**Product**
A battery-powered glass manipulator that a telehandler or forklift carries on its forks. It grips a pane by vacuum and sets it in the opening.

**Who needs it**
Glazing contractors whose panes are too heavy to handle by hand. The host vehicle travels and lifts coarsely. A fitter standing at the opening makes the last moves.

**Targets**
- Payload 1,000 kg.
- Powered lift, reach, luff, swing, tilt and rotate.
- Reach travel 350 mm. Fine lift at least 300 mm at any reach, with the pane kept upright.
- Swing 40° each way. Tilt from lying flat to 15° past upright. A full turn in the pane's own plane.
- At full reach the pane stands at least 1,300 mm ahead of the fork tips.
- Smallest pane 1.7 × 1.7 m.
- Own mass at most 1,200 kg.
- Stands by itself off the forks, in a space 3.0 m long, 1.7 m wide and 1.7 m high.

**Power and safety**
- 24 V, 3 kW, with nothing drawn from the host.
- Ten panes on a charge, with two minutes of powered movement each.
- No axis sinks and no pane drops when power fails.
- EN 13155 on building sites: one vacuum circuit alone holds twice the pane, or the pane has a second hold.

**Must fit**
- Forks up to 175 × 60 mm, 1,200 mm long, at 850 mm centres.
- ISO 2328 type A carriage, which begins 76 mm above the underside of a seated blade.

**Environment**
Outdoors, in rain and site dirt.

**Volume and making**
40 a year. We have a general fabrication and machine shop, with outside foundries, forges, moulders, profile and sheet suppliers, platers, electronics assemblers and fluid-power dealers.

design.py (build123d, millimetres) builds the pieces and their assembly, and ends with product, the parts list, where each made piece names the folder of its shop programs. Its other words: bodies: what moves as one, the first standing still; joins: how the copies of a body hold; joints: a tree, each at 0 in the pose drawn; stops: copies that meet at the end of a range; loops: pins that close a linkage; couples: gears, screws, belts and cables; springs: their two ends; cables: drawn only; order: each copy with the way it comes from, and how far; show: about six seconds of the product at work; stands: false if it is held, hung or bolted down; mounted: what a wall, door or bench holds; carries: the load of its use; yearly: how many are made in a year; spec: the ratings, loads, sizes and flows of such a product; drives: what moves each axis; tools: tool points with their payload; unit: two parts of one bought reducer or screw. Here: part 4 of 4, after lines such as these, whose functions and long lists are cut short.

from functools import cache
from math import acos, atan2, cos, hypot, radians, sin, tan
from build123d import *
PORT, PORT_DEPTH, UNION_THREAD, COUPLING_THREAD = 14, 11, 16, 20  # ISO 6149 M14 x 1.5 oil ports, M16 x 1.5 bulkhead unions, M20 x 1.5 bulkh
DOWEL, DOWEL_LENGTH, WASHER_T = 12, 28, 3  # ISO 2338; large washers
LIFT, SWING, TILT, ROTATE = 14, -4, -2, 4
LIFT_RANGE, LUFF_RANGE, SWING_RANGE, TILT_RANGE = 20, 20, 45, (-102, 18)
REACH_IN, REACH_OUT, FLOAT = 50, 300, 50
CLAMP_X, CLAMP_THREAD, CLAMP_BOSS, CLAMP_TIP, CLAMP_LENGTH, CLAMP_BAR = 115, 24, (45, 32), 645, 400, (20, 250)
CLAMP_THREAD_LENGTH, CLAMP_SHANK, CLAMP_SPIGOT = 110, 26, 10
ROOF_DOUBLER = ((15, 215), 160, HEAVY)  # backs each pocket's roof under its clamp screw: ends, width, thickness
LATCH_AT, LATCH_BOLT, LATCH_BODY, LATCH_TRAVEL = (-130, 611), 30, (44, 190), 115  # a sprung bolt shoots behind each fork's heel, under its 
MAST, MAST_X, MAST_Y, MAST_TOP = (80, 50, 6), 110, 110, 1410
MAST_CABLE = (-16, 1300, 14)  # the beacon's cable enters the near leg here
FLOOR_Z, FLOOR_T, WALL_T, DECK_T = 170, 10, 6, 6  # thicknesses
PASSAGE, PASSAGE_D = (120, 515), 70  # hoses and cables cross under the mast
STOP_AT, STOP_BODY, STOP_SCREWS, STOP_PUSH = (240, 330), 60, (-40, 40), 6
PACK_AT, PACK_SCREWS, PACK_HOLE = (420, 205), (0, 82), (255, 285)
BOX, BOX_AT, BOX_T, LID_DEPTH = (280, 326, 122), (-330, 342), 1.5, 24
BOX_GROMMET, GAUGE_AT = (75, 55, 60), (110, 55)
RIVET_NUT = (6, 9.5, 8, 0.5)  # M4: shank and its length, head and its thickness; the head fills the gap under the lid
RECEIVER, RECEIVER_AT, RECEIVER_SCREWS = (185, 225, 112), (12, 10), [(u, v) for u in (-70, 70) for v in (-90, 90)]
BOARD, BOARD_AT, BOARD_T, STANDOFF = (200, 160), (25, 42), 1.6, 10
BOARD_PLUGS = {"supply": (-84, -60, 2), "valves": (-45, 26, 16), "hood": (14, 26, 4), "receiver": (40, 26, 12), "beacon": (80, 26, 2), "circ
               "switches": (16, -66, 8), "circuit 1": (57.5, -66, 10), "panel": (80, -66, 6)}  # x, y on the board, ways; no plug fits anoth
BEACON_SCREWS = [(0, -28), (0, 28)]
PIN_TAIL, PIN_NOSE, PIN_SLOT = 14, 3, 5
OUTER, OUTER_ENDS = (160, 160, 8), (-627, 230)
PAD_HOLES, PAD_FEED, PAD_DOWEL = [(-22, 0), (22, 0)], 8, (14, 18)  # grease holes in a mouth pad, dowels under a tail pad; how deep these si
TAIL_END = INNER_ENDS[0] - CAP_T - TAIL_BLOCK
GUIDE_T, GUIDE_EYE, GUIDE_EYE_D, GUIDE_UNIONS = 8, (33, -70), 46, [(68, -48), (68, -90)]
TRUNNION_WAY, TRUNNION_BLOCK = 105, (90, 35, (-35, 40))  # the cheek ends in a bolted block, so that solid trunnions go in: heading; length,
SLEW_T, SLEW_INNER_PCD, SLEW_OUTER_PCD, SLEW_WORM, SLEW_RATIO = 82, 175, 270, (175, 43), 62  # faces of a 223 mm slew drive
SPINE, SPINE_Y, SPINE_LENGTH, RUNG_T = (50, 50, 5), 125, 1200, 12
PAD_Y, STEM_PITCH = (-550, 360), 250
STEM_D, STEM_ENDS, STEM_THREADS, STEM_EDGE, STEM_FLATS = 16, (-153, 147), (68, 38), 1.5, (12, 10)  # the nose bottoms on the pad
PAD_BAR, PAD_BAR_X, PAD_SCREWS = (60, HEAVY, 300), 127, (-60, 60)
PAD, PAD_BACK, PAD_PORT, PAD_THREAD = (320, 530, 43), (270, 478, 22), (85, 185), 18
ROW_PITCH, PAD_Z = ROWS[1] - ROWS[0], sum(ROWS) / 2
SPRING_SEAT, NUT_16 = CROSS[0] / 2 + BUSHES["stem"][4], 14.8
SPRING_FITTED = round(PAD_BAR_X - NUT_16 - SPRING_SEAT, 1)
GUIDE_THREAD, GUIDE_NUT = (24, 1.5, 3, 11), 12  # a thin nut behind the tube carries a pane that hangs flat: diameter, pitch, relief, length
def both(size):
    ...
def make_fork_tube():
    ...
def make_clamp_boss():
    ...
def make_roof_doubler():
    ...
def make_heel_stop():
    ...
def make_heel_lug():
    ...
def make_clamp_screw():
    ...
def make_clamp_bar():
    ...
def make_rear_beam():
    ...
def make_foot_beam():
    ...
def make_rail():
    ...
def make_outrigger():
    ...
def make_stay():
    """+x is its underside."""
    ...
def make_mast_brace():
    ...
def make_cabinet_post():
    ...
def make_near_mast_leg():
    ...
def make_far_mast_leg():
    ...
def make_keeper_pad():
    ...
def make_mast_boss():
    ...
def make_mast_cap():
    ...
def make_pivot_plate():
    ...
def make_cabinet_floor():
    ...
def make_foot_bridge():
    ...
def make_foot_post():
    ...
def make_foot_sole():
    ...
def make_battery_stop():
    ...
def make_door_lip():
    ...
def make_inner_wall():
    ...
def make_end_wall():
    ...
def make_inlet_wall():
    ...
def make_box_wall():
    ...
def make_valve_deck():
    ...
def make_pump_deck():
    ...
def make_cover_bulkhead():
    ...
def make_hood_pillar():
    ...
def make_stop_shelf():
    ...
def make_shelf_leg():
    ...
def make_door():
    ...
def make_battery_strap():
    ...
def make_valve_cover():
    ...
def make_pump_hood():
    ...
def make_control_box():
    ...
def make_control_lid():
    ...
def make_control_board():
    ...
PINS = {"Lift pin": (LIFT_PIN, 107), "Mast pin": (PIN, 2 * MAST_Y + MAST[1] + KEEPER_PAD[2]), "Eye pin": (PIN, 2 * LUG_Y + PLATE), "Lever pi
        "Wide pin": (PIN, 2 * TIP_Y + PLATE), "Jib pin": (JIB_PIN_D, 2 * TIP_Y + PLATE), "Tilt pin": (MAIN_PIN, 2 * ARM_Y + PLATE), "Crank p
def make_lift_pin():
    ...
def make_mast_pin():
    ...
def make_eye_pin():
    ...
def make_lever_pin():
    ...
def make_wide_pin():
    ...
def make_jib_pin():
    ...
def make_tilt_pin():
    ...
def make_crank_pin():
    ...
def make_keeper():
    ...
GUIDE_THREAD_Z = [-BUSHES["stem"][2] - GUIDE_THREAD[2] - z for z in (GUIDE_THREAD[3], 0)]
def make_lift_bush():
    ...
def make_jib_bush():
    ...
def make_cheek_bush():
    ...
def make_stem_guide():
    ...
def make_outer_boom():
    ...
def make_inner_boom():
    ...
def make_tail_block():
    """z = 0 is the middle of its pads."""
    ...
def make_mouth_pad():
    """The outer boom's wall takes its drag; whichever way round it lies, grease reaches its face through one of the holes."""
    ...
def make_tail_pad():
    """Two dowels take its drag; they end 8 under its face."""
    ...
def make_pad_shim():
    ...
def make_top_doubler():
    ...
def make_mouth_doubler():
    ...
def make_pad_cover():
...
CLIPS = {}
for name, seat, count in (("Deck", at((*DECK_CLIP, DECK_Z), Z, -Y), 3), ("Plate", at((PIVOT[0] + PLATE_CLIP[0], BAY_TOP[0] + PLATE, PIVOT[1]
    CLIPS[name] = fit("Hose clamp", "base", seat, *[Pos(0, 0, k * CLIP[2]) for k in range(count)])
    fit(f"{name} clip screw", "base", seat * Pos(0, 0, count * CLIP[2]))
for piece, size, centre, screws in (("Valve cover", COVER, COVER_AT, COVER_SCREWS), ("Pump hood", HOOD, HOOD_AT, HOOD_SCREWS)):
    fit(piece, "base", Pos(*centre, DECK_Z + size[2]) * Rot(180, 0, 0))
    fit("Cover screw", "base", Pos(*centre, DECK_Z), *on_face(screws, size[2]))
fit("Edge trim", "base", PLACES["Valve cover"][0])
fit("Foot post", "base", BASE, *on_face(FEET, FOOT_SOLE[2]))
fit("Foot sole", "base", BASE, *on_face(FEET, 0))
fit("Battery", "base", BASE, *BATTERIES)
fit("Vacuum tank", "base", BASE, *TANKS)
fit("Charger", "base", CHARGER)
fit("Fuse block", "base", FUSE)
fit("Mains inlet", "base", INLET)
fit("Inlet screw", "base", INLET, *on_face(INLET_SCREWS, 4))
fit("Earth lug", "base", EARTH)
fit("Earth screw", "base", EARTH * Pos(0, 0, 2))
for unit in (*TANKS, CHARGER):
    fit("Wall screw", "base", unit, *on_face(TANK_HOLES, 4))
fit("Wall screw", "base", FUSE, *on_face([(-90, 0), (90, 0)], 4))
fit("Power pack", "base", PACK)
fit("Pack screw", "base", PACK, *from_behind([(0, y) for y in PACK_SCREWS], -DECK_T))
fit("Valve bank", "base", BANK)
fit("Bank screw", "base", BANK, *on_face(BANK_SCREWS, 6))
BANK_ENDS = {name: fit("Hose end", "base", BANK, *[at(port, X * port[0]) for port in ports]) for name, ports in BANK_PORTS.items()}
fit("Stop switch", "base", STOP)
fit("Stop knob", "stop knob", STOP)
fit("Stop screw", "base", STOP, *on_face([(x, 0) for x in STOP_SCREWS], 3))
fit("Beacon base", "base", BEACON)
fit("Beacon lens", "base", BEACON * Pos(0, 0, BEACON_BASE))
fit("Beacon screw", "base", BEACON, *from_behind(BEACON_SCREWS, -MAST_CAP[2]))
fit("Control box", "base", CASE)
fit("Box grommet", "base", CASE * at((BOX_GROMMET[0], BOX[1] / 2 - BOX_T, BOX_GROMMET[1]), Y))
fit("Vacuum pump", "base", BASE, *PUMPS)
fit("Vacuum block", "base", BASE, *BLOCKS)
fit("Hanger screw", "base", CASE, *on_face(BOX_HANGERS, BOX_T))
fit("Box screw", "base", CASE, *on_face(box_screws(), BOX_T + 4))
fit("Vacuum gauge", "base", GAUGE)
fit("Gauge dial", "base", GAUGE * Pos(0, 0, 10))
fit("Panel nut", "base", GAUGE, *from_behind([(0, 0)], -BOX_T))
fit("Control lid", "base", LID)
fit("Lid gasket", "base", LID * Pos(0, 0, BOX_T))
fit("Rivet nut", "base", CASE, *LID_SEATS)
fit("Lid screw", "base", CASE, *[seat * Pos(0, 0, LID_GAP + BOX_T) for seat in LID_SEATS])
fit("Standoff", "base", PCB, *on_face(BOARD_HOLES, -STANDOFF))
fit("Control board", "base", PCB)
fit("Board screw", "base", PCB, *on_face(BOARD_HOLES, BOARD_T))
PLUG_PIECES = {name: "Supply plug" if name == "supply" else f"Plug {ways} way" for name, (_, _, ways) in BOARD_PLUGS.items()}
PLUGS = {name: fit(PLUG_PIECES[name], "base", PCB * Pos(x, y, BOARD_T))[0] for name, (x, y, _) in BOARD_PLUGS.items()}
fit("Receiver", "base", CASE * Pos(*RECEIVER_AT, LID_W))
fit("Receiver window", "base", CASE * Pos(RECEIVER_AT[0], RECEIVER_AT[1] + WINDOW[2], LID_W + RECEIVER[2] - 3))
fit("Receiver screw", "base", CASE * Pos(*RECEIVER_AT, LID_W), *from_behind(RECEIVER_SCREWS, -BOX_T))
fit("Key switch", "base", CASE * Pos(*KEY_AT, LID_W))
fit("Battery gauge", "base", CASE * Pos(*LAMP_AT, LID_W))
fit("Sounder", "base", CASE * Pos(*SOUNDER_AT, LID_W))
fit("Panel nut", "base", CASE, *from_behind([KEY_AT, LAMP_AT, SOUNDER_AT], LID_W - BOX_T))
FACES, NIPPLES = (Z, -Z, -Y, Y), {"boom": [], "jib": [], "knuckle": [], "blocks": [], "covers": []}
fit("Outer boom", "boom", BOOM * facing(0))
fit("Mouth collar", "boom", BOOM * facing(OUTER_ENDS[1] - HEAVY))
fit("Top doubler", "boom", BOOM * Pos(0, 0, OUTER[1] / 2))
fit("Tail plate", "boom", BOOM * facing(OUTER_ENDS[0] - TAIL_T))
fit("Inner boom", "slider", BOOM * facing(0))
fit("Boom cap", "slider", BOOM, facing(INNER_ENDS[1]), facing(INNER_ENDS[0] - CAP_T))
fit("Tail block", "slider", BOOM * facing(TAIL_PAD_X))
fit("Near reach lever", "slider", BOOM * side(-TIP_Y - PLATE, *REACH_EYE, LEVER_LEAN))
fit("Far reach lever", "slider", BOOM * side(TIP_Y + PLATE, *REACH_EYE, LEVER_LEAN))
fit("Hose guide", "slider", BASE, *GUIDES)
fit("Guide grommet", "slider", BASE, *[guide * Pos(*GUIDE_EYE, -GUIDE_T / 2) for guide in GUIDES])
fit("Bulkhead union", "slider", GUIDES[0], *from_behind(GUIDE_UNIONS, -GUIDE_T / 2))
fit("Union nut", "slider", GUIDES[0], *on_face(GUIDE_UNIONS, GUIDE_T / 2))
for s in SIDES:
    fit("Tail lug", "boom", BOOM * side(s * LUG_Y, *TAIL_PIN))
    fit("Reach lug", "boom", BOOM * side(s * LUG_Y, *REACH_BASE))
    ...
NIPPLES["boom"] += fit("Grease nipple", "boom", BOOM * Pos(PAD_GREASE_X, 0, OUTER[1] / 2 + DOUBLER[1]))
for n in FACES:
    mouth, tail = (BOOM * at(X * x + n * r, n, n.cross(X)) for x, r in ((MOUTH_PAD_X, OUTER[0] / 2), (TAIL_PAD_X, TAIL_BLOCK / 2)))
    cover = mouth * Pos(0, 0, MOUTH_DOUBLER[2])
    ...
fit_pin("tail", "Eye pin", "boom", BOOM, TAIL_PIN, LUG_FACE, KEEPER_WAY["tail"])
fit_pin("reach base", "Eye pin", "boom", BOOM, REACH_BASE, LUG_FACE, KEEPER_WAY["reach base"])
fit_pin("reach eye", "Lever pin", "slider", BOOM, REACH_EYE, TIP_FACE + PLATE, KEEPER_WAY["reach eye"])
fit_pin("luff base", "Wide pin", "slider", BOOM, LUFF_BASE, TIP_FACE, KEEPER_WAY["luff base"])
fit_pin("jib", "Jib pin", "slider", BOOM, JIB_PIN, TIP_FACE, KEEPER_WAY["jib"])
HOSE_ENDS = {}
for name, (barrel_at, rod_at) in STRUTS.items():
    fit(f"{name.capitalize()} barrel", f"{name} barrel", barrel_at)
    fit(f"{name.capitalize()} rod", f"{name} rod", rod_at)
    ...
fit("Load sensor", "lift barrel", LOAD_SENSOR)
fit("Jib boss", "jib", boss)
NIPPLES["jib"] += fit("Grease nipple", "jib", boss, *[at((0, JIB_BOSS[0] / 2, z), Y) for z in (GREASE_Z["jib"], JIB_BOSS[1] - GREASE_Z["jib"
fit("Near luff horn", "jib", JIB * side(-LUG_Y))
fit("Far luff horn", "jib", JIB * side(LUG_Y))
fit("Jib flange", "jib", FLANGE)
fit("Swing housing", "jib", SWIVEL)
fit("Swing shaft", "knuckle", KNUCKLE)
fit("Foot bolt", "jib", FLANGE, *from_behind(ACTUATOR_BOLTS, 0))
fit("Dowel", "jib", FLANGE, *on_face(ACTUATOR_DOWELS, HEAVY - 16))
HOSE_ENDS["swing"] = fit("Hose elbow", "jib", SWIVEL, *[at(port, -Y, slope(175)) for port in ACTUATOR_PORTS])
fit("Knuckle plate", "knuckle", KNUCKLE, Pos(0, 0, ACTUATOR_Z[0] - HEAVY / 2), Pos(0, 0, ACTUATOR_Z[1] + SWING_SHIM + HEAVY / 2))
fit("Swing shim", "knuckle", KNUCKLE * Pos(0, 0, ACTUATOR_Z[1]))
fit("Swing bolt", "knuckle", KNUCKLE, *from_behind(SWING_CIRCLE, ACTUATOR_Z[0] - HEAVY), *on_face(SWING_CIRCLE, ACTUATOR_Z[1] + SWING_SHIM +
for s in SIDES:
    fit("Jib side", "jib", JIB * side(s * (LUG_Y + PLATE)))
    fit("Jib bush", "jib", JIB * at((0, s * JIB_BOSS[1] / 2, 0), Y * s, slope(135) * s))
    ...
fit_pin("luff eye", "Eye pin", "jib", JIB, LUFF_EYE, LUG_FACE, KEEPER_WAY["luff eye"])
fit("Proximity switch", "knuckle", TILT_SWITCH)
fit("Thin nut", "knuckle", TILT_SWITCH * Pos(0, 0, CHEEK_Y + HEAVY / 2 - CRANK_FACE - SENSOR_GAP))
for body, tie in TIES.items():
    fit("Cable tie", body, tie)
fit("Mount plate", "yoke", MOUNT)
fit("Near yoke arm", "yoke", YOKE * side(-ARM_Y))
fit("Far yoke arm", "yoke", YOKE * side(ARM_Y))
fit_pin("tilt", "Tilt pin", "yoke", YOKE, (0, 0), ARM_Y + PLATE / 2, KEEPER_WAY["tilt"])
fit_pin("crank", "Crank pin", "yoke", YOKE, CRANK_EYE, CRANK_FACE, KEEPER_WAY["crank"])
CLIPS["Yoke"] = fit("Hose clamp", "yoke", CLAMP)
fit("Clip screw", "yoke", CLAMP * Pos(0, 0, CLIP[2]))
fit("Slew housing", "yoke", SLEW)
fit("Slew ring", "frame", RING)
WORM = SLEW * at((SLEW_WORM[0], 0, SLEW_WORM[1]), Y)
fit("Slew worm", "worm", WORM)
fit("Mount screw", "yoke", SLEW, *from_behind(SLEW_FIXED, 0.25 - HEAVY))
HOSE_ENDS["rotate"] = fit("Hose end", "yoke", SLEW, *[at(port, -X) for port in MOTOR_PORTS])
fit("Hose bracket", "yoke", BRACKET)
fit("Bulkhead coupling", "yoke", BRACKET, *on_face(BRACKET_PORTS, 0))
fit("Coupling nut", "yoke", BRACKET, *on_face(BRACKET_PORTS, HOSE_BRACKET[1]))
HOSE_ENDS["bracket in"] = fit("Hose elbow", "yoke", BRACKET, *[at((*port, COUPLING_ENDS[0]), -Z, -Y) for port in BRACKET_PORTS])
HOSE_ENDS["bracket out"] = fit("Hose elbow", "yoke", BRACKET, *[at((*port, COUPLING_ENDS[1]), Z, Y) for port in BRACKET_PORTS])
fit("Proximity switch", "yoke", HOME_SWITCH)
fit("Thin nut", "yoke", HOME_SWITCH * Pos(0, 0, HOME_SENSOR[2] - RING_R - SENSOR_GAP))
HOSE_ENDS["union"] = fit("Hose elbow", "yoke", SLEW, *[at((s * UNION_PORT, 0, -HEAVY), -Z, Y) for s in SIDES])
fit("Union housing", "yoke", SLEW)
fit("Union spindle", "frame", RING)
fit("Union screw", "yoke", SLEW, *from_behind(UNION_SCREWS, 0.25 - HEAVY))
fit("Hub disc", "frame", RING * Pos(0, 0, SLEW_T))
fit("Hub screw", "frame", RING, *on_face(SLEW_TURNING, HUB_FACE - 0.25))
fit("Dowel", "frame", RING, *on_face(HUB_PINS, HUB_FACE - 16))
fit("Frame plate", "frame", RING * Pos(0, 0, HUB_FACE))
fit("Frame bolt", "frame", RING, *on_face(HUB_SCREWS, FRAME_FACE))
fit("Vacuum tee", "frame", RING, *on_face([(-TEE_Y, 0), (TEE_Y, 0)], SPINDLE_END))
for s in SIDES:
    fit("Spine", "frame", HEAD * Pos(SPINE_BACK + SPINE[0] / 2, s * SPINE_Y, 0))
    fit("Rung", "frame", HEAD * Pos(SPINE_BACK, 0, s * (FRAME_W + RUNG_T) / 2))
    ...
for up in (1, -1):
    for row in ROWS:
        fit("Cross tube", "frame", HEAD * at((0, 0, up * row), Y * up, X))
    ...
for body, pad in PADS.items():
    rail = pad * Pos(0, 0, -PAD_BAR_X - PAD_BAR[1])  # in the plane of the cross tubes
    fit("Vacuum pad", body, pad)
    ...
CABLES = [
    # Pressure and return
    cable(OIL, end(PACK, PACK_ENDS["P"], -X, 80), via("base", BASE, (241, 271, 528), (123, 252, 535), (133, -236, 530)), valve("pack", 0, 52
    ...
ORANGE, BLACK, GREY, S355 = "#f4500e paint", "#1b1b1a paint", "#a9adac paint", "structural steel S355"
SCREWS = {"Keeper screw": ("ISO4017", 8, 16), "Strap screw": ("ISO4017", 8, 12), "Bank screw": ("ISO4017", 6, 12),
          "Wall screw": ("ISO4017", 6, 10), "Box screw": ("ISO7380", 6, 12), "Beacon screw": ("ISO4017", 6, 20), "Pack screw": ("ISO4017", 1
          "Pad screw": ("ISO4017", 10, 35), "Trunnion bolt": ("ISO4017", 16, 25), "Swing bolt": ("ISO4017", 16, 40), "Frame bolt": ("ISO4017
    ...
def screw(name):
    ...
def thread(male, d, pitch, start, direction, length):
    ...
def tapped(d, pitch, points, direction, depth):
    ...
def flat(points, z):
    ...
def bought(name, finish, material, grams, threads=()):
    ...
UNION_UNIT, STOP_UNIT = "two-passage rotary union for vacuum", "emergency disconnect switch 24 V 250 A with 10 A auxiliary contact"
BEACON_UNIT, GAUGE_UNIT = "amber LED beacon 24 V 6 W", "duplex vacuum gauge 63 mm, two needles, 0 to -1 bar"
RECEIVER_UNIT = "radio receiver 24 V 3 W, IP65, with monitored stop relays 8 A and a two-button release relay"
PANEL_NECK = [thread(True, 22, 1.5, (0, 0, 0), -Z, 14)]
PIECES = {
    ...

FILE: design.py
    "Rung union": bought("push-in bulkhead union, 6 mm, M12 x 1", "brass", "brass", 35, [thread(True, 12, 1, (0, 0, 0), -Z, RUNG_T + 8)]),
    "Vacuum pad": bought("vacuum pad 530 x 320, nitrile lip on an aluminium plate, 250 kg upright at -0.75 bar with a safety factor of 2.4 at a friction of 0.5", "#1f3fae plastic", "aluminium", 6800,
                         tapped(10, 1.5, [(u, v, 0) for u in PAD_SCREWS for v in both(ROW_PITCH)], Z, PAD_THREAD) + tapped(10, 1, [(-PAD_PORT[0], PAD_PORT[1], 0)], Z, 12)),
    "Vacuum tank": bought("vacuum reservoir 3 litres", BLACK, "steel", 2600),
    "Vacuum pump": bought("diaphragm vacuum pump 24 V 60 W, 30 l/min, -0.85 bar", "aluminium", "aluminium", 1300),
    "Vacuum block": bought("vacuum manifold with filter, water trap, check valve, sensor, changeover vacuum switch and blow-off valve 24 V 5 W", "aluminium", "aluminium", 600),
    "Vacuum gauge": bought(GAUGE_UNIT, "stainless steel", "stainless steel", 180, PANEL_NECK),
    "Gauge dial": bought(GAUGE_UNIT, "white paint", "aluminium", 10),
    "Battery": bought("AGM battery 12 V 110 Ah, BCI group 31, with terminal boots", "dark grey plastic", "PP", 32000),
    "Charger": bought("sealed battery charger 24 V 15 A, with mains fuse and thermal cut-out", "aluminium", "aluminium", 2800),
    "Mains inlet": bought("flanged three-pole mains inlet 250 V 15 A with weather cap and sealed rear shroud", "black plastic", "PA6-GF30", 90),
    "Earth lug": bought("crimp ring lug M6 with toothed washer", "brass", "brass", 3),
    "Foam strip": bought("self-adhesive foam strip 200 x 25 x 6", "black rubber", "foam", 5),
    "Lid gasket": bought("self-adhesive closed-cell foam gasket 8 x 3", "black rubber", "foam", 5),
    "Edge trim": bought("push-on edge trim for 2 mm sheet", "black rubber", "rubber EPDM", 12),
    "Hose clamp": bought("twin hose clamp DIN 3015-3 for 12 mm hoses, with cover plate", "black plastic", "PP", 35),
    "Fuse block": bought("lidded fuse box with cable boots, 200 A main, 20 A charger and 16 A control fuse", "black plastic", "PA6-GF30", 300),
    "Power pack": bought("hydraulic power pack 24 V 3000 W, 7 l/min, 200 bar, with contactor, filter, relief valve and 4 litre tank", "dark grey paint", "steel", 24000, tapped(10, 1.5, [(0, y, 0) for y in PACK_SCREWS], Z, 18)),
    "Valve bank": bought("six-section proportional valve bank with port plates, 250 bar, coils 24 V 18 W, with port reliefs on the lift of 80 bar for raising and 50 bar for lowering", "steel", "steel", 19000,
                         [thread(False, PORT, 1.5, port, X * (-port[0] / BANK_END), PORT_DEPTH + 2) for port in sum(BANK_PORTS.values(), [])]),
    "Stop switch": bought(STOP_UNIT, "black plastic", "PA6-GF30", 450),
    "Stop knob": bought(STOP_UNIT, "#e0201c plastic", "PA6-GF30", 50),
    "Beacon base": bought(BEACON_UNIT, "#232830 plastic", "PC-ABS", 300, tapped(6, 1, flat(BEACON_SCREWS, 0), Z, 14)),
    "Beacon lens": bought(BEACON_UNIT, "#ffb90a plastic", "PC", 120),
    "Receiver": bought(RECEIVER_UNIT, "#9da2a5 plastic", "PC", 1800, tapped(5, 0.8, flat(RECEIVER_SCREWS, 0), Z, 12)),
    "Receiver window": bought(RECEIVER_UNIT, "#4b544e plastic", "PC", 50),
    "Key switch": bought("key switch 22 mm, 24 V 2 A", "black plastic", "PA6-GF30", 60, PANEL_NECK),
    "Battery gauge": bought("battery gauge lamp 22 mm, green, amber and red, 24 V 0.5 W", "white plastic", "PC", 30, PANEL_NECK),
    "Sounder": bought("panel sounder 22 mm, 24 V 1 W, works from 6 V, 100 dB at 1 m, IP65", "#9da2a5 plastic", "PC", 30, PANEL_NECK),
    "Panel nut": bought("panel nut M22 x 1.5", "black plastic", "PA6-GF30", 3, tapped(22, 1.5, [(0, 0, 0)], Z, 5)),
    **{PLUG_PIECES[name]: bought(f"Micro-Fit header with latched plug, {ways} way, 8.5 A", "black plastic", "PA6", ways) for name, (_, _, ways) in BOARD_PLUGS.items() if name != "supply"},
    "Supply plug": bought("Mega-Fit header with latched plug, 2 way, 23 A, for 2.5 mm2 wire", "black plastic", "PA6", 7),
    "Cable tie": bought("cable tie 4.8 mm", "black plastic", "PA6", 1),
    **{f"{name} grommet": bought(f"grommet for a {d} mm hole in {t} mm plate", "black rubber", "rubber EPDM", d / 6)
       for name, d, t in (("Wall", PASSAGE_D, WALL_T), ("Deck", PASSAGE_D, DECK_T), ("Guide", GUIDE_EYE_D, GUIDE_T), ("Lead", MAST_CABLE[2], MAST[2]))},
    "Box grommet": bought("membrane grommet for a 60 mm hole", "black rubber", "rubber EPDM", 8),
    "Tube washer": bought("large washer for M12, 13 x 37 x 3", "zinc steel", "steel", 22),
    "Trunnion washer": bought("large washer for M16, 17 x 50 x 3", "zinc steel", "steel", 41),
    "Rivet nut": bought("thin-head rivet nut M4 for 0.5 to 2 mm sheet", "zinc steel", "steel", 1.2, tapped(4, 0.7, [(0, 0, -RIVET_NUT[1])], Z, 5.5)),
    "Grease nipple": bought("grease nipple DIN 71412 M6", "zinc steel", "steel", 4, [thread(True, 6, 1, (0, 0, 0), -Z, 6)]),
    **{name: {"bought": standard} for name, standard in {"Dowel": "ISO2338 12x28", "Standoff": f"STANDOFF M3x{STANDOFF}", "Thin nut": "ISO4035 M12x1", "Union nut": "ISO4035 M16x1.5",
                                                         "Tube nut": "ISO7040 M12", "Lock nut": "ISO4032 M16", "Stop nut": "ISO7040 M16", "Coupling nut": "ISO4035 M20x1.5",
                                                         "Guide nut": "ISO4035 M24x1.5"}.items()},
    **{name: bought(f"countersunk socket screw {standard} M{d} x {length}, 10.9", "blackened steel", "steel", 1.6 * length + 12, [thread(True, d, 2, (0, 0, -7), -Z, length - 7)])
       if standard == "DIN 7991" else {"bought": f"{standard} M{d}x{length}"} for name, (standard, d, length) in SCREWS.items()},
}
PIECES["Clamp boss"]["threads"] = tapped(CLAMP_THREAD, 3, [(0, 0, 0)], Z, CLAMP_BOSS[1])
PIECES["Clamp screw"]["threads"] = [thread(True, CLAMP_THREAD, 3, (0, 0, 0), Z, CLAMP_THREAD_LENGTH)]
PIECES["Stem"]["threads"] = [thread(True, STEM_D, 2, (0, 0, end), Z * s, length) for end, s, length in zip(STEM_ENDS, (1, -1), STEM_THREADS)]
PIECES["Stem guide"]["threads"] = [thread(True, *GUIDE_THREAD[:2], (0, 0, GUIDE_THREAD_Z[0]), Z, GUIDE_THREAD[3])]
PIECES["Roof doubler"]["threads"] = tapped(CLAMP_THREAD, 3, [(CLAMP_X, 0, 0)], Z, ROOF_DOUBLER[2])
PIECES["Pad bar"]["threads"] = tapped(STEM_D, 2, [(x, 0, 0) for x in both(STEM_PITCH)], Z, PAD_BAR[1])


# ---------------------------------------------------------------- Joins and order of assembly
def put(names, direction=None, travel=60, frame=BASE):
    names = [names] if isinstance(names, str) else names
    return [{"put": names, **({"from": list(way(frame, *direction)), "travel": travel} if direction else {})}]


def along(names, *moves, frame=BASE):
    """Copies that come in by several straight moves, given from their place outward."""
    return [{"put": [names] if isinstance(names, str) else names, "path": [list(way(frame, *move) * Vector(move).length) for move in moves]}]


def drive(names, travel=40, sign=1):
    """Each copy comes in along its own axis; those that share a direction share a step."""
    steps = {}
    for name in every(names) if isinstance(names, str) else names:
        steps.setdefault(tuple(round(v, 6) for v in way(place_of(name), 0, 0, sign)), []).append(name)
    return [{"put": copies, "from": list(direction), "travel": travel} for direction, copies in steps.items()]


def group(name, *steps):
    return [{"group": name, "steps": sum(steps, [])}]


def pin_in(key):
    pin, keeper, screws = PINNED[key]
    return drive(pin, PINS[pin[0].rpartition("-")[0]][1] + PIN_NOSE + 0.5) + put(keeper, X, 8, place_of(keeper[0])) + drive(screws, 20)


JOINS = []


def weld(copy, direction, frame, *others, travel=60):
    """MIG-welds a copy to those that are there; gives its step."""
    JOINS.extend([copy, other, "weld"] for other in others)
    return put(copy, direction, travel, frame)


def join(kind, firsts, seconds):
    JOINS.extend([a, b, kind] for a, b in zip(firsts, seconds if len(seconds) > 1 else seconds * len(firsts)))


def base_side(k, s):
    fork, rail, floor, leg, out = f"Fork tube-{k}", f"Rail-{k}", f"Cabinet floor-{k}", ("Near mast leg-1", "Far mast leg-1")[k - 1], Y * s
    posts, (inner_plate, outer_plate) = some("Cabinet post", *range(4 * k - 3, 4 * k + 1)), some("Pivot plate", 2 * k - 1, 2 * k)
    steps = weld(rail, -Z, BASE, "Rear beam-1") + weld(leg, X, BASE, "Rear beam-1", rail) + weld(f"Mast boss-{k}", -out, BASE, leg, travel=20)
    steps += weld(f"Mast brace-{k}", X, BASE, leg, rail, travel=500) + weld(outer_plate, out, BASE, rail) + weld(fork, -Z, BASE, "Rear beam-1")
    steps += weld(f"Outrigger-{k}", Z, BASE, outer_plate, fork, travel=110) + weld(f"Clamp boss-{k}", Z, BASE, fork)
    steps += along(f"Roof doubler-{k}", -Z * 10, -X * 220) + weld(f"Heel stop-{k}", -X, BASE, "Rear beam-1")
    join("weld", [f"Roof doubler-{k}", f"Latch body-{k}"], [fork, f"Heel lug-{k}"])
    for post, above in zip(posts, (rail, rail, fork, fork)):
        steps += weld(post, -Z, BASE, above)
    steps += weld(f"Stay-{k}", -out, BASE, posts[1], outer_plate) + weld(inner_plate, -out, BASE, rail, f"Stay-{k}")
    steps += weld(floor, -Z, BASE, *posts) + weld(f"Door lip-{k}", Z, BASE, floor)
    for stop in some("Battery stop", 2 * k - 1, 2 * k):
        steps += weld(stop, Z, BASE, floor)
    steps += weld(f"Inner wall-{k}", -out, BASE, floor, *posts[:2], travel=30) + weld(f"End wall-{k}", -X, BASE, floor, posts[0], posts[2])
    steps += weld(f"Heel lug-{k}", -X, BASE, fork, "Rear beam-1", travel=180) + put([f"Latch body-{k}", f"Latch bolt-{k}"], -out, 25)
    return steps + weld(("Box wall-1", "Inlet wall-1")[k - 1], X, BASE, floor, posts[1], posts[3], travel=30)


def pad_group(k):
    fours = [4 * k - 3 + n for n in range(4)]
    bars, frame = some("Pad bar", 2 * k - 1, 2 * k), PADS[f"pad {k}"]
    stems = [group(f"stem {n}", put(f"Stem-{n}"), put(f"Lock nut-{n}", Z, 40, frame)) + put(f"@stem {n}", -Z, 25, frame) for n in fours]  # the lock nut goes on over the nose
    return (group(f"pad {k}", put(f"Vacuum pad-{k}"), put(bars, -Z, 20, frame), drive(some("Pad screw", *fours), 45), drive(some("Pad valve", k), 20), drive(some("Pad barb", k), 20), *stems)
            + put(some("Stem spring", *fours), X, 40, HEAD) + put(f"@pad {k}", X, 290, HEAD) + drive(some("Stop nut", *fours), 70))


join("press", every("Lift bush"), every("Trunnion boss"))
join("press", every("Jib bush"), every("Jib boss"))
join("press", every("Cheek bush"), ["Cheek-1", "Trunnion block-1", "Cheek-2", "Trunnion block-2"])
join("press", some("Cheek bush", 1, 3), every("Cheek boss"))
join("press", every("Dowel")[:8], [pad for pad in every("Tail pad") for _ in PAD_HOLES])
join("press", every("Stem guide"), [f"Cross tube-{k}" for k in (1, 1, 2, 2, 1, 1, 2, 2, 3, 3, 4, 4, 4, 4, 3, 3)])
join("press", every("Dowel"), ["Tail block-1"] * 8 + ["Jib flange-1"] * 2 + ["Hub disc-1"] * 2)  # m6 in H7, drawn at the nominal size
join("press", every("Standoff"), ["Control lid-1"])
join("crimp", every("Rivet nut"), every("Control box"))
join("snap", every("Wall grommet"), every("Inner wall") + every("Box wall"))
join("snap", every("Deck grommet"), ["Valve deck-1", "Valve deck-1", "Pump deck-1"])
join("snap", every("Guide grommet"), every("Hose guide"))
join("snap", every("Lead grommet"), ["Near mast leg-1"])
join("snap", every("Box grommet"), every("Control box"))
join("snap", every("Edge trim"), every("Valve cover"))  # its lips grip the sheet by friction
join("glue", every("Foam strip"), [copy for k in (1, 2) for copy in some("Battery strap", k, k, k) + some("Battery stop", 2 * k - 1, 2 * k)])
join("glue", every("Lid gasket"), every("Control lid"))
join("solder", list(PLUGS.values()), ["Control board-1"])

ORDER = sum([
    # Base weldment
    put("Rear beam-1"), base_side(1, -1), base_side(2, 1),
    weld("Foot beam-1", -X, BASE, *some("Cabinet post", 1, 3, 5, 7)), weld("Mast cap-1", Z, BASE, "Near mast leg-1", "Far mast leg-1"),
    weld("Keeper pad-1", Y, BASE, "Far mast leg-1"), weld("Foot bridge-1", -Z, BASE, *every("Cabinet floor")),
    *[weld(f"Foot post-{k}", -Z, BASE, above) + weld(f"Foot sole-{k}", -Z, BASE, f"Foot post-{k}") for k, above in enumerate(("Cabinet floor-1", "Cabinet floor-2", "Foot bridge-1"), 1)],
    weld("Valve deck-1", Z, BASE, "Rail-1", "Fork tube-1"), weld("Pump deck-1", Z, BASE, "Rail-2", "Fork tube-2"),
    *[weld(copy, Z, BASE, "Valve deck-1") for copy in every("Cover bulkhead")], *[weld(copy, Z, BASE, "Pump deck-1") for copy in every("Hood pillar") + every("Shelf leg")],
    weld("Stop shelf-1", Z, BASE, "Shelf leg-1"),
    # What the base carries
    drive("Wall grommet", 12), drive("Deck grommet", 12), drive("Lead grommet", 12), put("Power pack-1", Z), along(every("Pack screw"), -Z * 180, Y * 350),
    put("Valve bank-1", Z), drive("Bank screw"),
    drive(sum(BANK_ENDS.values(), []), 15), put(["Stop switch-1", "Stop knob-1"], Z, 80), drive("Stop screw", 15),
    *[drive([copy], 10) for copy in CLIPS["Deck"] + CLIPS["Plate"]], drive("Deck clip screw", 95), along("Plate clip screw-1", Y * 66, Z * 80),
    drive("Vacuum tank", 400), drive("Charger", 400), drive("Fuse block", 400), drive("Wall screw", 20),
    drive("Mains inlet", 45), drive("Inlet screw", 15), *[along(copy, -X * 60, Y * 320) for copy in ("Earth lug-1", "Earth screw-1")],
    put(["Beacon base-1", "Beacon lens-1"], Z), drive("Beacon screw"),
    group("control box", put("Control box-1"), drive("Rivet nut", 15), drive("Box grommet", 10), put(["Vacuum gauge-1", "Gauge dial-1"], Z, 30, GAUGE), drive(some("Panel nut", 1), 30)),
    put("@control box", X, 20), drive("Hanger screw", 20), put(every("Vacuum pump") + every("Vacuum block"), X, 130), drive("Box screw", 20),
    group("board", put("Control board-1"), drive(list(PLUGS.values()), 10)),
    group("lid", put("Control lid-1"), put("Lid gasket-1", -X, 30), put(every("Standoff"), X, 15), put(["Receiver-1", "Receiver window-1"], X), drive("Receiver screw"), put(["Key switch-1", "Battery gauge-1", "Sounder-1"], X),
          drive(some("Panel nut", 2, 3, 4)), put("@board", -X), drive("Board screw")),
    put("@lid", X, 40), drive("Lid screw", 15),
    # Telescopic boom
    group("inner boom", put("Inner boom-1"), weld("Boom cap-1", X, BOOM, "Inner boom-1"), weld("Boom cap-2", -X, BOOM, "Inner boom-1"), weld("Tail block-1", -X, BOOM, "Boom cap-2"),
          *[weld(tip, Y * s, BOOM, "Inner boom-1") + weld(lever, Y * s, BOOM, tip) + weld(guide, Y * s, BOOM, tip)
            for s, tip, lever, guide in zip(SIDES, every("Tip plate"), ("Near reach lever-1", "Far reach lever-1"), every("Hose guide"))],
          drive(every("Dowel")[:8], 20), drive(some("Pad shim", 2, 4, 6, 8), 20), drive("Tail pad", 20), drive("Guide grommet", 14), drive("Bulkhead union", 50), drive("Union nut", 45)),

    group("boom", put("Outer boom-1"), weld("Mouth collar-1", X, BOOM, "Outer boom-1"), weld("Tail plate-1", -X, BOOM, "Outer boom-1"),
          weld("Top doubler-1", Z, BOOM, "Outer boom-1"), *[weld(copy, n, BOOM, "Outer boom-1", "Mouth collar-1") for copy, n in zip(every("Mouth doubler"), FACES)],
          *[weld(f"Tail lug-{k}", -X, BOOM, "Tail plate-1") + weld(f"Reach lug-{k}", Z, BOOM, "Top doubler-1") + weld(f"Trunnion boss-{k}", Y * s, BOOM, "Outer boom-1") for k, s in enumerate(SIDES, 1)],
          drive("Lift bush"), drive(NIPPLES["boom"], 10), put("@inner boom", X, OUTER_ENDS[1] - TAIL_END + 10, BOOM),
          drive("Mouth pad", 30, -1), drive(some("Pad shim", 1, 3, 5, 7), 10), drive("Pad cover", 10), drive("Cover bolt", 42), drive(NIPPLES["covers"], 10),
          put(["Reach barrel-1", "Reach rod-1"], Z, 100, BOOM), pin_in("reach base"), pin_in("reach eye"), drive(HOSE_ENDS["reach"], 15), drive(NIPPLES["reach"], 10),
          put(["Luff barrel-1", "Luff rod-1"], -Z, 120, BOOM), pin_in("luff base"), drive(HOSE_ENDS["luff"], 15), drive(NIPPLES["luff"], 10),
          put(["Lift barrel-1", "Lift rod-1"], -X, 100, BOOM), pin_in("tail"), drive(HOSE_ENDS["lift"], 15), drive("Load sensor", 15), drive(NIPPLES["lift"], 10)),
    put("@boom", X, 1200), pin_in("lift -1"), pin_in("lift 1"), pin_in("mast"),
    # Jib with swing actuator
    group("jib", put("Jib flange-1"), weld("Near luff horn-1", -X, JIB, "Jib flange-1"), weld("Far luff horn-1", -X, JIB, "Jib flange-1"),
          weld("Jib side-1", -Y, JIB, "Jib flange-1", "Near luff horn-1"), weld("Jib side-2", Y, JIB, "Jib flange-1", "Far luff horn-1"), weld("Jib boss-1", Y, JIB, *every("Jib side"), travel=130),
          drive("Jib bush", 45), drive(NIPPLES["jib"], 10), drive(some("Dowel", 9, 10), 20), put(["Swing housing-1", "Swing shaft-1"], X, 30, JIB), drive("Foot bolt", 50), drive(HOSE_ENDS["swing"], 15)),
    put("@jib", X, 180, BOOM), pin_in("jib"), pin_in("luff eye"),
    # Knuckle and yoke
    group("knuckle", put("Cheek-1"), *[weld(copy, Y, KNUCKLE, "Cheek-1") for copy in every("Knuckle plate")], weld("Cheek-2", Y, KNUCKLE, *every("Knuckle plate")),
          *[weld(f"Cheek boss-{k}", Y * -s, KNUCKLE, f"Cheek-{k}") + weld(f"Trunnion seat-{k}", slope(TRUNNION_WAY), KNUCKLE, f"Cheek-{k}") for k, s in enumerate(SIDES, 1)],
          drive(some("Cheek bush", 1, 3), 35), drive(NIPPLES["knuckle"], 10)),
    put("@knuckle", X, 190, KNUCKLE), put("Swing shim-1", X, 400, KNUCKLE), drive("Swing bolt", 45),
    group("tilt cylinder", put(["Tilt barrel-1", "Tilt rod-1"]), drive(NIPPLES["tilt"], 10),
          *[group(f"bearing {k}", put(f"Trunnion block-{k}"), drive(some("Cheek bush", 2 * k), 35), drive([NIPPLES["blocks"][k - 1]], 10)) + put(f"@bearing {k}", Y * s, 45, KNUCKLE)
            for k, s in enumerate(SIDES, 1)], drive("Trunnion washer", 10), drive("Trunnion bolt", 30)),
    along("@tilt cylinder", slope(TRUNNION_WAY) * 5, slope(TRUNNION_WAY - 90) * 320, frame=KNUCKLE), drive("Block screw", 95), drive(HOSE_ENDS["tilt"], 15),
    group("yoke", put("Mount plate-1"), *[weld(copy, -X, YOKE, "Mount plate-1") for copy in every("Tilt crank")], weld("Near yoke arm-1", -Y, YOKE, "Mount plate-1"), weld("Far yoke arm-1", Y, YOKE, "Mount plate-1"),
          weld("Hose bracket-1", -Y, YOKE, "Near yoke arm-1"), drive("Bulkhead coupling", 30, -1), drive("Coupling nut", 22), drive(HOSE_ENDS["bracket out"], 15),
          drive(CLIPS["Yoke"]), drive("Clip screw"),
          put(["Slew housing-1", "Slew ring-1", "Slew worm-1"], X, 60, YOKE), drive("Mount screw", 55), put(["Union housing-1", "Union spindle-1"], X, 100, YOKE), drive("Union screw", 35),
          drive(HOSE_ENDS["rotate"] + HOSE_ENDS["bracket in"] + HOSE_ENDS["union"], 15)),
    put("@yoke", X, 160, YOKE), pin_in("tilt"), pin_in("crank"), drive("Proximity switch", 45), drive(some("Thin nut", 1, 2), 45),
    [{"put": [copy], "in_place": "tied"} for copy in every("Cable tie")],
    # Pad frame
    drive("Hub disc"), drive("Hub screw", 50), drive(some("Dowel", 11, 12), 20),
    group("frame", put("Frame plate-1"), *[weld(copy, X, HEAD, "Frame plate-1") for copy in every("Spine")],
          *[weld(copy, X, HEAD, "Frame plate-1", *every("Spine"), travel=80) for copy in every("Rung")], put(every("Cross tube"), X, 20, HEAD), drive("Stem guide", 60), drive("Guide nut", 70),
          drive("Crush sleeve", 105), drive("Tube washer", 10), drive("Tube bolt", 135), drive("Tube nut", 30)),
    put("@frame", X, 50, HEAD), drive("Frame bolt", 45), drive("Vacuum tee", 80), drive("Rung union", 32), drive(every("Thin nut")[2:], 20),
    *[pad_group(k) for k in range(1, 5)],
    # Batteries, covers and fork clamps
    *[group(f"strap {k}", put(f"Battery strap-{k}"), drive(some("Foam strip", *range(5 * k - 4, 5 * k - 1)), 10)) for k in (1, 2)],
    *[along(copy, Z * 40, Y * s * 220) for s, numbers in zip(SIDES, ((4, 5), (9, 10))) for copy in some("Foam strip", *numbers)],
    *[along(names, Z * 40, Y * s * 220) for k, s in enumerate(SIDES, 1) for names in (f"Battery-{k}", f"@strap {k}", some("Strap screw", 2 * k - 1, 2 * k))],
    put(every("Door"), Z, 40), drive("Door screw", 15),
    put("Pump hood-1", Z, 190),
    group("cover", put("Valve cover-1"), put("Edge trim-1", -Z, 100)), put("@cover", Z, 110), drive("Cover screw", 15),
    *[group(f"clamp {k}", put(f"Clamp screw-{k}"), weld(f"Clamp bar-{k}", Z, BASE, f"Clamp screw-{k}")) + put(f"@clamp {k}", Z, 75) for k in (1, 2)],
], [])


# ---------------------------------------------------------------- Axes and drives
def joint(name, kind, on, moves, frame, axis, span=None, **more):
    return {"name": name, "type": kind, "on": on, "moves": moves, "at": list(frame.position), "axis": list(way(frame, *axis)), **({"range": list(span)} if span else {}), **more}


def ram_joints(name, on):
    """The barrel swings on its pin and the rod slides in it; a loop closes at the rod's eye."""
    (barrel_at, rod_at), c = STRUTS[name], RAMS[name]
    out = (rod_at.position - barrel_at.position).length - c.closed
    return [joint(f"{name} barrel", "hinge", on, f"{name} barrel", barrel_at, Y), joint(f"{name} rod", "slide", f"{name} barrel", f"{name} rod", rod_at, Z, (-out, c.stroke - out))]


JOINTS = [
    joint("lift", "hinge", "base", "boom", LIFT_AXIS, -Y, (-LIFT_RANGE - LIFT, LIFT_RANGE - LIFT)),
    joint("reach", "slide", "boom", "slider", BOOM, X, (-REACH_IN, REACH_OUT)),
    joint("luff", "hinge", "slider", "jib", JIB, -Y, (-LUFF_RANGE, LUFF_RANGE)),
    joint("swing", "hinge", "jib", "knuckle", KNUCKLE, Z, (-SWING_RANGE - SWING, SWING_RANGE - SWING)),
    joint("tilt", "hinge", "knuckle", "yoke", YOKE, -Y, (TILT_RANGE[0] - TILT, TILT_RANGE[1] - TILT)),
    joint("rotate", "hinge", "yoke", "frame", HEAD, X, (-180 - ROTATE, 180 - ROTATE)),
    joint("worm", "hinge", "yoke", "worm", WORM, Z),
    *ram_joints("lift", "base"), *ram_joints("reach", "boom"), *ram_joints("luff", "slider"), *ram_joints("tilt", "knuckle"),
    *[joint(f"{body} float", "slide", "frame", body, frame, -Z, (0, FLOAT), holds_by="load") for body, frame in PADS.items()],
    *[joint(body, "screw", "base", body, place, Z, (-6240, 8160), pitch=3, comes_out=True) for body, place in zip(("near clamp", "far clamp"), PLACES["Clamp screw"])],
    joint("stop", "slide", "base", "stop knob", STOP, -Z, (0, STOP_PUSH), holds_by=["Stop switch-1", "Stop knob-1"]),
    *[joint(body, "slide", "base", body, PLACES["Latch bolt"][k - 1], Z, (0, LATCH_TRAVEL), holds_by=[f"Latch body-{k}", f"Latch bolt-{k}"]) for k, body in enumerate(("near latch", "far latch"), 1)],
]
# Rated at 180 bar and peak at 200 bar, less friction, luff and tilt with their shortest lever; the slew drive is rated at 145 bar. Speeds are for one axis at a time.
# Over all poses 1,000 kg asks at most 62 bar of lift, 130 of reach with the pads' friction, 160 of luff, 130 of swing and 140 of tilt.
# The overload guard reads the oil that holds the boom, behind the lift's counterbalance valve, so whichever axis or host picks the pane up. Its limit rises with the
# measured reach from 48 to 61 bar, 3 less for a flat pane: a tenth over what 1,000 kg asks in the worst pose, or 1,280 kg upright on a level boom. While the lift rises,
# friction adds a ninth, up to its rating of 68 bar. Over the limit the sounder goes and only lowering and drawing in are left; the port relief opens at 80 bar, its peak.
# The guard can't see the boom press down, so the lowering port is relieved at 50 bar; the lift's counterbalance valve, set to 105 bar with a 3:1 pilot, opens well below that.
# No axis has a friction brake: counterbalance valves lock the oil behind sealed pistons, and the slew drive has its worm
DRIVES = [{"joint": name, "by": by, "rated": rated, "peak": peak, "speed": speed, "brake": True} for name, by, rated, peak, speed in (
    ("lift", ["Lift barrel-1", "Lift rod-1"], 26700, 31400, 1.4), ("reach", ["Reach barrel-1", "Reach rod-1"], 35000, 39000, 35),
    ("luff", ["Luff barrel-1", "Luff rod-1"], 13000, 14500, 3), ("swing", ["Swing housing-1", "Swing shaft-1"], 5400, 6000, 5),
    ("tilt", ["Tilt barrel-1", "Tilt rod-1"], 5200, 5800, 4), ("rotate", ["Slew housing-1", "Slew worm-1"], 4800, 6600, 3))]
TOOL = point(HEAD, PAD_BAR_X + PAD_BAR[1] + PAD[2], 0, 0)


def copies(piece, shape):
    return [place * shape for place in PLACES[piece]]


if __name__ == "__main__":
    assembly = Compound(children=[
        *copies("Rear beam", make_rear_beam()),  # Rear beam
        *copies("Foot beam", make_foot_beam()),  # Foot beam
        *copies("Fork tube", make_fork_tube()),  # Fork tube
        *copies("Rail", make_rail()),  # Rail
        *copies("Near mast leg", make_near_mast_leg()),  # Near mast leg
        *copies("Far mast leg", make_far_mast_leg()),  # Far mast leg
        *copies("Mast boss", make_mast_boss()),  # Mast boss
        *copies("Keeper pad", make_keeper_pad()),  # Keeper pad
        *copies("Mast cap", make_mast_cap()),  # Mast cap
        *copies("Mast brace", make_mast_brace()),  # Mast brace
        *copies("Pivot plate", make_pivot_plate()),  # Pivot plate
        *copies("Outrigger", make_outrigger()),  # Outrigger
        *copies("Stay", make_stay()),  # Stay
        *copies("Cabinet post", make_cabinet_post()),  # Cabinet post
        *copies("Cabinet floor", make_cabinet_floor()),  # Cabinet floor
        *copies("Foot bridge", make_foot_bridge()),  # Foot bridge
        *copies("Foot post", make_foot_post()),  # Foot post
        *copies("Foot sole", make_foot_sole()),  # Foot sole
        *copies("Battery stop", make_battery_stop()),  # Battery stop
        *copies("Door lip", make_door_lip()),  # Door lip
        *copies("Inner wall", make_inner_wall()),  # Inner wall
        *copies("End wall", make_end_wall()),  # End wall
        *copies("Inlet wall", make_inlet_wall()),  # Inlet wall
        *copies("Box wall", make_box_wall()),  # Box wall
        *copies("Valve deck", make_valve_deck()),  # Valve deck
        *copies("Pump deck", make_pump_deck()),  # Pump deck
        *copies("Cover bulkhead", make_cover_bulkhead()),  # Cover bulkhead
        *copies("Hood pillar", make_hood_pillar()),  # Hood pillar
        *copies("Clamp boss", make_clamp_boss()),  # Clamp boss
        *copies("Roof doubler", make_roof_doubler()),  # Roof doubler
        *copies("Heel stop", make_heel_stop()),  # Heel stop
        *copies("Heel lug", make_heel_lug()),  # Heel lug
        *copies("Stop shelf", make_stop_shelf()),  # Stop shelf
        *copies("Shelf leg", make_shelf_leg()),  # Shelf leg
        *copies("Near reach lever", make_near_reach_lever()),  # Near reach lever
        *copies("Far reach lever", make_far_reach_lever()),  # Far reach lever
        *copies("Near luff horn", make_near_luff_horn()),  # Near luff horn
        *copies("Far luff horn", make_far_luff_horn()),  # Far luff horn
        *copies("Cheek", make_cheek()),  # Cheek
        *copies("Cheek boss", make_cheek_boss()),  # Cheek boss
        *copies("Trunnion seat", make_trunnion_seat()),  # Trunnion seat
        *copies("Trunnion block", make_trunnion_block()),  # Trunnion block
        *copies("Near yoke arm", make_near_yoke_arm()),  # Near yoke arm
        *copies("Far yoke arm", make_far_yoke_arm()),  # Far yoke arm
        *copies("Frame plate", make_frame_plate()),  # Frame plate
        *copies("Spine", make_spine()),  # Spine
        *copies("Rung", make_rung()),  # Rung
        *copies("Cross tube", make_cross_tube()),  # Cross tube
        *copies("Pad bar", make_pad_bar()),  # Pad bar
        *copies("Outer boom", make_outer_boom()),  # Outer boom
        *copies("Mouth collar", make_mouth_collar()),  # Mouth collar
        *copies("Top doubler", make_top_doubler()),  # Top doubler
        *copies("Mouth doubler", make_mouth_doubler()),  # Mouth doubler
        *copies("Pad cover", make_pad_cover()),  # Pad cover
        *copies("Tail plate", make_tail_plate()),  # Tail plate
        *copies("Tail lug", make_tail_lug()),  # Tail lug
        *copies("Reach lug", make_reach_lug()),  # Reach lug
        *copies("Trunnion boss", make_trunnion_boss()),  # Trunnion boss
        *copies("Inner boom", make_inner_boom()),  # Inner boom
        *copies("Boom cap", make_boom_cap()),  # Boom cap
        *copies("Tail block", make_tail_block()),  # Tail block
        *copies("Tip plate", make_tip_plate()),  # Tip plate
        *copies("Hose guide", make_hose_guide()),  # Hose guide
        *copies("Jib boss", make_jib_boss()),  # Jib boss
        *copies("Jib side", make_jib_side()),  # Jib side
        *copies("Jib flange", make_jib_flange()),  # Jib flange
        *copies("Knuckle plate", make_knuckle_plate()),  # Knuckle plate
        *copies("Mount plate", make_mount_plate()),  # Mount plate
        *copies("Tilt crank", make_tilt_crank()),  # Tilt crank
        *copies("Hose bracket", make_hose_bracket()),  # Hose bracket
        *copies("Hub disc", make_hub_disc()),  # Hub disc
        *copies("Clamp screw", make_clamp_screw()),  # Clamp screw
        *copies("Clamp bar", make_clamp_bar()),  # Clamp bar
        *copies("Door", make_door()),  # Door
        *copies("Battery strap", make_battery_strap()),  # Battery strap
        *copies("Valve cover", make_valve_cover()),  # Valve cover
        *copies("Pump hood", make_pump_hood()),  # Pump hood
        *copies("Control box", make_control_box()),  # Control box
        *copies("Control lid", make_control_lid()),  # Control lid
        *copies("Control board", make_control_board()),  # Control board
        *copies("Lift pin", make_lift_pin()),  # Lift pin
        *copies("Mast pin", make_mast_pin()),  # Mast pin
        *copies("Eye pin", make_eye_pin()),  # Eye pin
        *copies("Lever pin", make_lever_pin()),  # Lever pin
        *copies("Wide pin", make_wide_pin()),  # Wide pin
        *copies("Jib pin", make_jib_pin()),  # Jib pin
        *copies("Tilt pin", make_tilt_pin()),  # Tilt pin
        *copies("Crank pin", make_crank_pin()),  # Crank pin
        *copies("Stem", make_stem()),  # Stem
        *copies("Keeper", make_keeper()),  # Keeper
        *copies("Crush sleeve", make_crush_sleeve()),  # Crush sleeve
        *copies("Lift bush", make_lift_bush()),  # Lift bush
        *copies("Jib bush", make_jib_bush()),  # Jib bush
        *copies("Cheek bush", make_cheek_bush()),  # Cheek bush
        *copies("Mouth pad", make_mouth_pad()),  # Mouth pad
        *copies("Tail pad", make_tail_pad()),  # Tail pad
        *copies("Stem guide", make_stem_guide()),  # Stem guide
        *copies("Pad shim", make_pad_shim()),  # Pad shim
        *copies("Swing shim", make_swing_shim()),  # Swing shim
        *copies("Stem spring", make_stem_spring()),  # Stem spring
        *copies("Lift barrel", barrel("lift")),  # Lift barrel
        *copies("Lift rod", piston_rod("lift")),  # Lift rod
        *copies("Reach barrel", barrel("reach")),  # Reach barrel
        *copies("Reach rod", piston_rod("reach")),  # Reach rod
        *copies("Luff barrel", barrel("luff")),  # Luff barrel
        *copies("Luff rod", piston_rod("luff")),  # Luff rod
        *copies("Tilt barrel", barrel("tilt")),  # Tilt barrel
        *copies("Tilt rod", piston_rod("tilt")),  # Tilt rod
        *copies("Swing housing", make_swing_housing()),  # Swing housing
        *copies("Swing shaft", make_swing_shaft()),  # Swing shaft
        *copies("Slew housing", make_slew_housing()),  # Slew housing
        *copies("Slew ring", make_slew_ring()),  # Slew ring
        *copies("Slew worm", make_slew_worm()),  # Slew worm
        *copies("Hose end", make_hose_end()),  # Hose end
        *copies("Hose elbow", make_hose_elbow()),  # Hose elbow
        *copies("Bulkhead union", make_bulkhead_union()),  # Bulkhead union
        *copies("Bulkhead coupling", make_bulkhead_coupling()),  # Bulkhead coupling
        *copies("Proximity switch", make_proximity_switch()),  # Proximity switch
        *copies("Load sensor", make_load_sensor()),  # Load sensor
        *copies("Latch body", make_latch_body()),  # Latch body
        *copies("Latch bolt", make_latch_bolt()),  # Latch bolt
        *copies("Union housing", make_union_housing()),  # Union housing
        *copies("Union spindle", make_union_spindle()),  # Union spindle
        *copies("Vacuum tee", make_vacuum_tee()),  # Vacuum tee
        *copies("Pad barb", make_pad_barb()),  # Pad barb
        *copies("Pad valve", make_pad_valve()),  # Pad valve
        *copies("Rung union", make_rung_union()),  # Rung union
        *copies("Vacuum pad", make_vacuum_pad()),  # Vacuum pad
        *copies("Vacuum tank", make_vacuum_tank()),  # Vacuum tank
        *copies("Vacuum pump", make_vacuum_pump()),  # Vacuum pump
        *copies("Vacuum block", make_vacuum_block()),  # Vacuum block
        *copies("Gauge dial", make_gauge_dial()),  # Gauge dial
        *copies("Battery", make_battery()),  # Battery
        *copies("Charger", make_charger()),  # Charger
        *copies("Fuse block", make_fuse_block()),  # Fuse block
        *copies("Power pack", make_power_pack()),  # Power pack
        *copies("Valve bank", make_valve_bank()),  # Valve bank
        *copies("Stop knob", make_stop_knob()),  # Stop knob
        *copies("Beacon base", make_beacon_base()),  # Beacon base
        *copies("Beacon lens", make_beacon_lens()),  # Beacon lens
        *copies("Receiver", make_receiver()),  # Receiver
        *copies("Receiver window", make_receiver_window()),  # Receiver window
        *copies("Key switch", make_key_switch()),  # Key switch
        *copies("Battery gauge", make_battery_gauge()),  # Battery gauge
        *copies("Sounder", make_sounder()),  # Sounder
        *copies("Supply plug", make_supply_plug()),  # Supply plug
        *copies("Cable tie", make_cable_tie()),  # Cable tie
        *copies("Dowel", make_dowel()),  # Dowel
        *copies("Grease nipple", make_grease_nipple()),  # Grease nipple
        *copies("Mains inlet", make_mains_inlet()),  # Mains inlet
        *copies("Earth lug", make_earth_lug()),  # Earth lug
        *copies("Foam strip", make_foam_strip()),  # Foam strip
        *copies("Lid gasket", make_lid_gasket()),  # Lid gasket
        *copies("Edge trim", make_edge_trim()),  # Edge trim
        *copies("Hose clamp", make_hose_clamp()),  # Hose clamp
        *copies("Rivet nut", make_rivet_nut()),  # Rivet nut
        *copies("Vacuum gauge", make_gauge()),  # Vacuum gauge
        *copies("Stop switch", make_stop_body()),  # Stop switch
        *copies("Wall grommet", grommet(PASSAGE_D, WALL_T)),  # Wall grommet
        *copies("Deck grommet", grommet(PASSAGE_D, DECK_T)),  # Deck grommet
        *copies("Guide grommet", grommet(GUIDE_EYE_D, GUIDE_T)),  # Guide grommet
        *copies("Lead grommet", grommet(MAST_CABLE[2], MAST[2])),  # Lead grommet
        *copies("Box grommet", grommet(BOX_GROMMET[2], BOX_T)),  # Box grommet
        *copies("Plug 2 way", plug(2)),  # Plug 2 way
        *copies("Plug 4 way", plug(4)),  # Plug 4 way
        *copies("Plug 5 way", plug(5)),  # Plug 5 way
        *copies("Plug 6 way", plug(6)),  # Plug 6 way
        *copies("Plug 8 way", plug(8)),  # Plug 8 way
        *copies("Plug 10 way", plug(10)),  # Plug 10 way
        *copies("Plug 12 way", plug(12)),  # Plug 12 way
        *copies("Plug 14 way", plug(14)),  # Plug 14 way
        *copies("Plug 16 way", plug(16)),  # Plug 16 way
        *copies("Standoff", ring(3, 4.2, STANDOFF)),  # Standoff
        *copies("Tube washer", ring(13, 37, WASHER_T)),  # Tube washer
        *copies("Trunnion washer", ring(17, 50, WASHER_T)),  # Trunnion washer
        *copies("Thin nut", nut(12, 6)),  # Thin nut

        *copies("Coupling nut", nut(COUPLING_THREAD, 10)),  # Coupling nut
        *copies("Guide nut", nut(GUIDE_THREAD[0], GUIDE_NUT)),  # Guide nut
        *copies("Union nut", nut(16, 8)),  # Union nut
        *copies("Panel nut", nut(22, 5)),  # Panel nut
        *copies("Tube nut", nut(12, 10.8, 3.6)),  # Tube nut
        *copies("Lock nut", nut(16, NUT_16)),  # Lock nut
        *copies("Stop nut", nut(16, NUT_16, 4.8)),  # Stop nut
        *copies("Keeper screw", screw("Keeper screw")),  # Keeper screw
        *copies("Strap screw", screw("Strap screw")),  # Strap screw
        *copies("Bank screw", screw("Bank screw")),  # Bank screw
        *copies("Wall screw", screw("Wall screw")),  # Wall screw
        *copies("Box screw", screw("Box screw")),  # Box screw
        *copies("Beacon screw", screw("Beacon screw")),  # Beacon screw
        *copies("Pack screw", screw("Pack screw")),  # Pack screw
        *copies("Pad screw", screw("Pad screw")),  # Pad screw
        *copies("Trunnion bolt", screw("Trunnion bolt")),  # Trunnion bolt
        *copies("Swing bolt", screw("Swing bolt")),  # Swing bolt
        *copies("Frame bolt", screw("Frame bolt")),  # Frame bolt
        *copies("Tube bolt", screw("Tube bolt")),  # Tube bolt
        *copies("Foot bolt", screw("Foot bolt")),  # Foot bolt
        *copies("Door screw", screw("Door screw")),  # Door screw
        *copies("Cover screw", screw("Cover screw")),  # Cover screw
        *copies("Receiver screw", screw("Receiver screw")),  # Receiver screw
        *copies("Board screw", screw("Board screw")),  # Board screw
        *copies("Lid screw", screw("Lid screw")),  # Lid screw
        *copies("Stop screw", screw("Stop screw")),  # Stop screw
        *copies("Union screw", screw("Union screw")),  # Union screw
        *copies("Mount screw", screw("Mount screw")),  # Mount screw
        *copies("Hub screw", screw("Hub screw")),  # Hub screw
        *copies("Hanger screw", screw("Hanger screw")),  # Hanger screw
        *copies("Inlet screw", screw("Inlet screw")),  # Inlet screw
        *copies("Earth screw", screw("Earth screw")),  # Earth screw
        *copies("Clip screw", screw("Clip screw")),  # Clip screw
        *copies("Deck clip screw", screw("Deck clip screw")),  # Deck clip screw
        *copies("Plate clip screw", screw("Plate clip screw")),  # Plate clip screw
        *copies("Cover bolt", screw("Cover bolt")),  # Cover bolt
        *copies("Block screw", screw("Block screw")),  # Block screw
    ])

product = {
    "name": "Fork-mounted glass manipulator, 1,000 kg",
    "yearly": 40,
    "pieces": PIECES,
    "bodies": BODIES,
    "joins": JOINS,
    "joints": JOINTS,
    "loops": [{"between": [f"{name} rod", body], "at": list(STRUTS[name][1].position), "axis": list(way(STRUTS[name][1], 0, 1, 0))} for name, body in (("lift", "boom"), ("reach", "slider"), ("luff", "jib"), ("tilt", "yoke"))],
    "couples": [{"follows": "worm", "drive": "rotate", "ratio": SLEW_RATIO, "between": ["Slew worm-1", "Slew ring-1"], "unit": True}],
    "stops": [{"joint": f"pad {k} float", "at": travel, "between": [f"{piece}-{4 * k}", f"Stem guide-{4 * k}"]} for k in range(1, 5) for travel, piece in ((0, "Stop nut"), (FLOAT, "Lock nut"))]
             + [{"joint": "reach", "at": travel, "between": ["Reach rod-1", "Reach barrel-1"]} for travel in (-REACH_IN, REACH_OUT)],
    "springs": [{"copy": f"Stem spring-{k + 1}", "from": ["frame", list(place.position)], "to": [f"pad {k // 4 + 1}", list(point(place, 0, 0, SPRING_FITTED))]} for k, place in enumerate(PLACES["Stem spring"])],
    "drives": DRIVES,
    "tools": [{"on": "Frame plate-1", "at": list(TOOL), "payload_kg": 1000}],
    # Main rail: two 12 V batteries in series, 24 V, 165 A at full pressure, through the 200 A fuse and the stop switch to the power pack's
    #   contactor and motor, in 35 mm2 cable. The stop switch cuts this rail, so all six drives; counterbalance valves hold each axis.
    # Control rail: 24 V, 12 A at most, from the 16 A fuse to the board's 23 A "supply" plug in 2.5 mm2 wire. Every branch has a fuse of its own on the board:
    #   Motion, 7 A: through the receiver's stop relays and the stop switch's auxiliary contact, so that either cuts it whatever the controller does.
    #     Twelve valve coils, 0.75 A each, two for each of lift, reach, luff, swing, tilt and rotate, never both at once: Q1 to Q12,
    #     by the multicore from "valves". Contactor coil, 0.8 A: Q13, from "hood".
    #   Vacuum circuits, 5 A each, from "circuit 1" and "circuit 2", live with the key off and at a stop. Pumps, 2.5 A each: Q15 and Q18; a sensor each;
    #     and a changeover switch each, at -0.7 bar. A grip sets a latching relay, K1 or K2, and only the release resets it: until then any weaker vacuum,
    #     down to none, runs the pump and the sounder past the controller.
    #   Sounder, 1 A: Q19, from "panel", for low vacuum, overload and a low battery. Beacon, 1 A: Q14, from "beacon".
    #   Keyed, 2 A: through the key switch to the battery gauge (both from "panel"), the radio receiver (serial line, from "receiver") and the 5 V logic,
    #     which measures the battery and stops lifting at 23 V to keep a reserve for the vacuum.
    #     Behind 0.5 A: the two proximity switches, from "switches", and the lift's pressure and the reach's position, 1 to 10 V, from "load".
    #     A dead switch permits nothing, and under 1 V counts as overload.
    #     Blow-off valves, 0.2 A each: Q16 and Q17, fed only through the receiver's two-button release relay, whose state the controller reads back.
    # Alarm rail: a 9 V cell on the board, 15 mA. While a relay is latched, it drives the sounder if the supply, a vacuum circuit's fuse or the sounder's fails.
    # Vacuum: -0.75 bar. A pad has 0.162 m2 and holds 6.1 kN upright at a friction of 0.5. Its holding valve keeps it on when a tube tears or its twin leaks,
    #   so one fault costs one pad at most: three hold 1.86 times the pane, and two 1.24 times. Where a site asks for twice, the pane is slung from the rungs as well.
    # Charger: mains from the inlet, whose earth has a screw of its own on the frame; 24 V, 15 A, to the batteries through the 20 A fuse.
    # Oil: 7 l/min at 200 bar, from the pack to the bank, and two hoses to each drive. The hand-held radio transmitter is left out
    "cables": CABLES,
    "order": ORDER,
    "show": [{"move": {"lift": 6, "luff": 0, "tilt": -100, "reach": 150, "rotate": -ROTATE}, "seconds": 1.2},
             {"move": {"lift": -2, "luff": -2, **{f"{pad} float": 30 for pad in PADS}}, "seconds": 0.5},
             {"move": {"lift": 6, "luff": 0, **{f"{pad} float": 0 for pad in PADS}}, "seconds": 0.5},
             {"move": {"tilt": 0, "luff": -10, "reach": -REACH_IN}, "seconds": 1.1},
             {"move": {"rotate": 86, "swing": 25, "tilt": -8}, "seconds": 1.1},
             {"move": {"reach": REACH_OUT, "swing": 4}, "seconds": 0.8},
             {"move": {"lift": 0, "luff": 0, "reach": 0, "swing": 0, "tilt": 0, "rotate": 0}, "seconds": 1.1}],
    "carries": [{"on": every("Vacuum pad"), "newtons": 9810}],
    # Off the forks it parks with the reach in, the boom 7 degrees up and the cross tubes upright, standing on their ends: the pads are then 20 clear of
    # the floor, and the middle foot takes about 700 kg. It is carried, and has no wheels.
    "stands": False,
    "mounted": every("Fork tube"),
    "spec": {"grams": 1000000, "volts": 24, "watts": 3000,
             "work": [{"drive": "reach", "by": "fluid", "out": "reach", "travel": REACH_IN + REACH_OUT, "newtons": 4700, "rated": 35000}]},
}
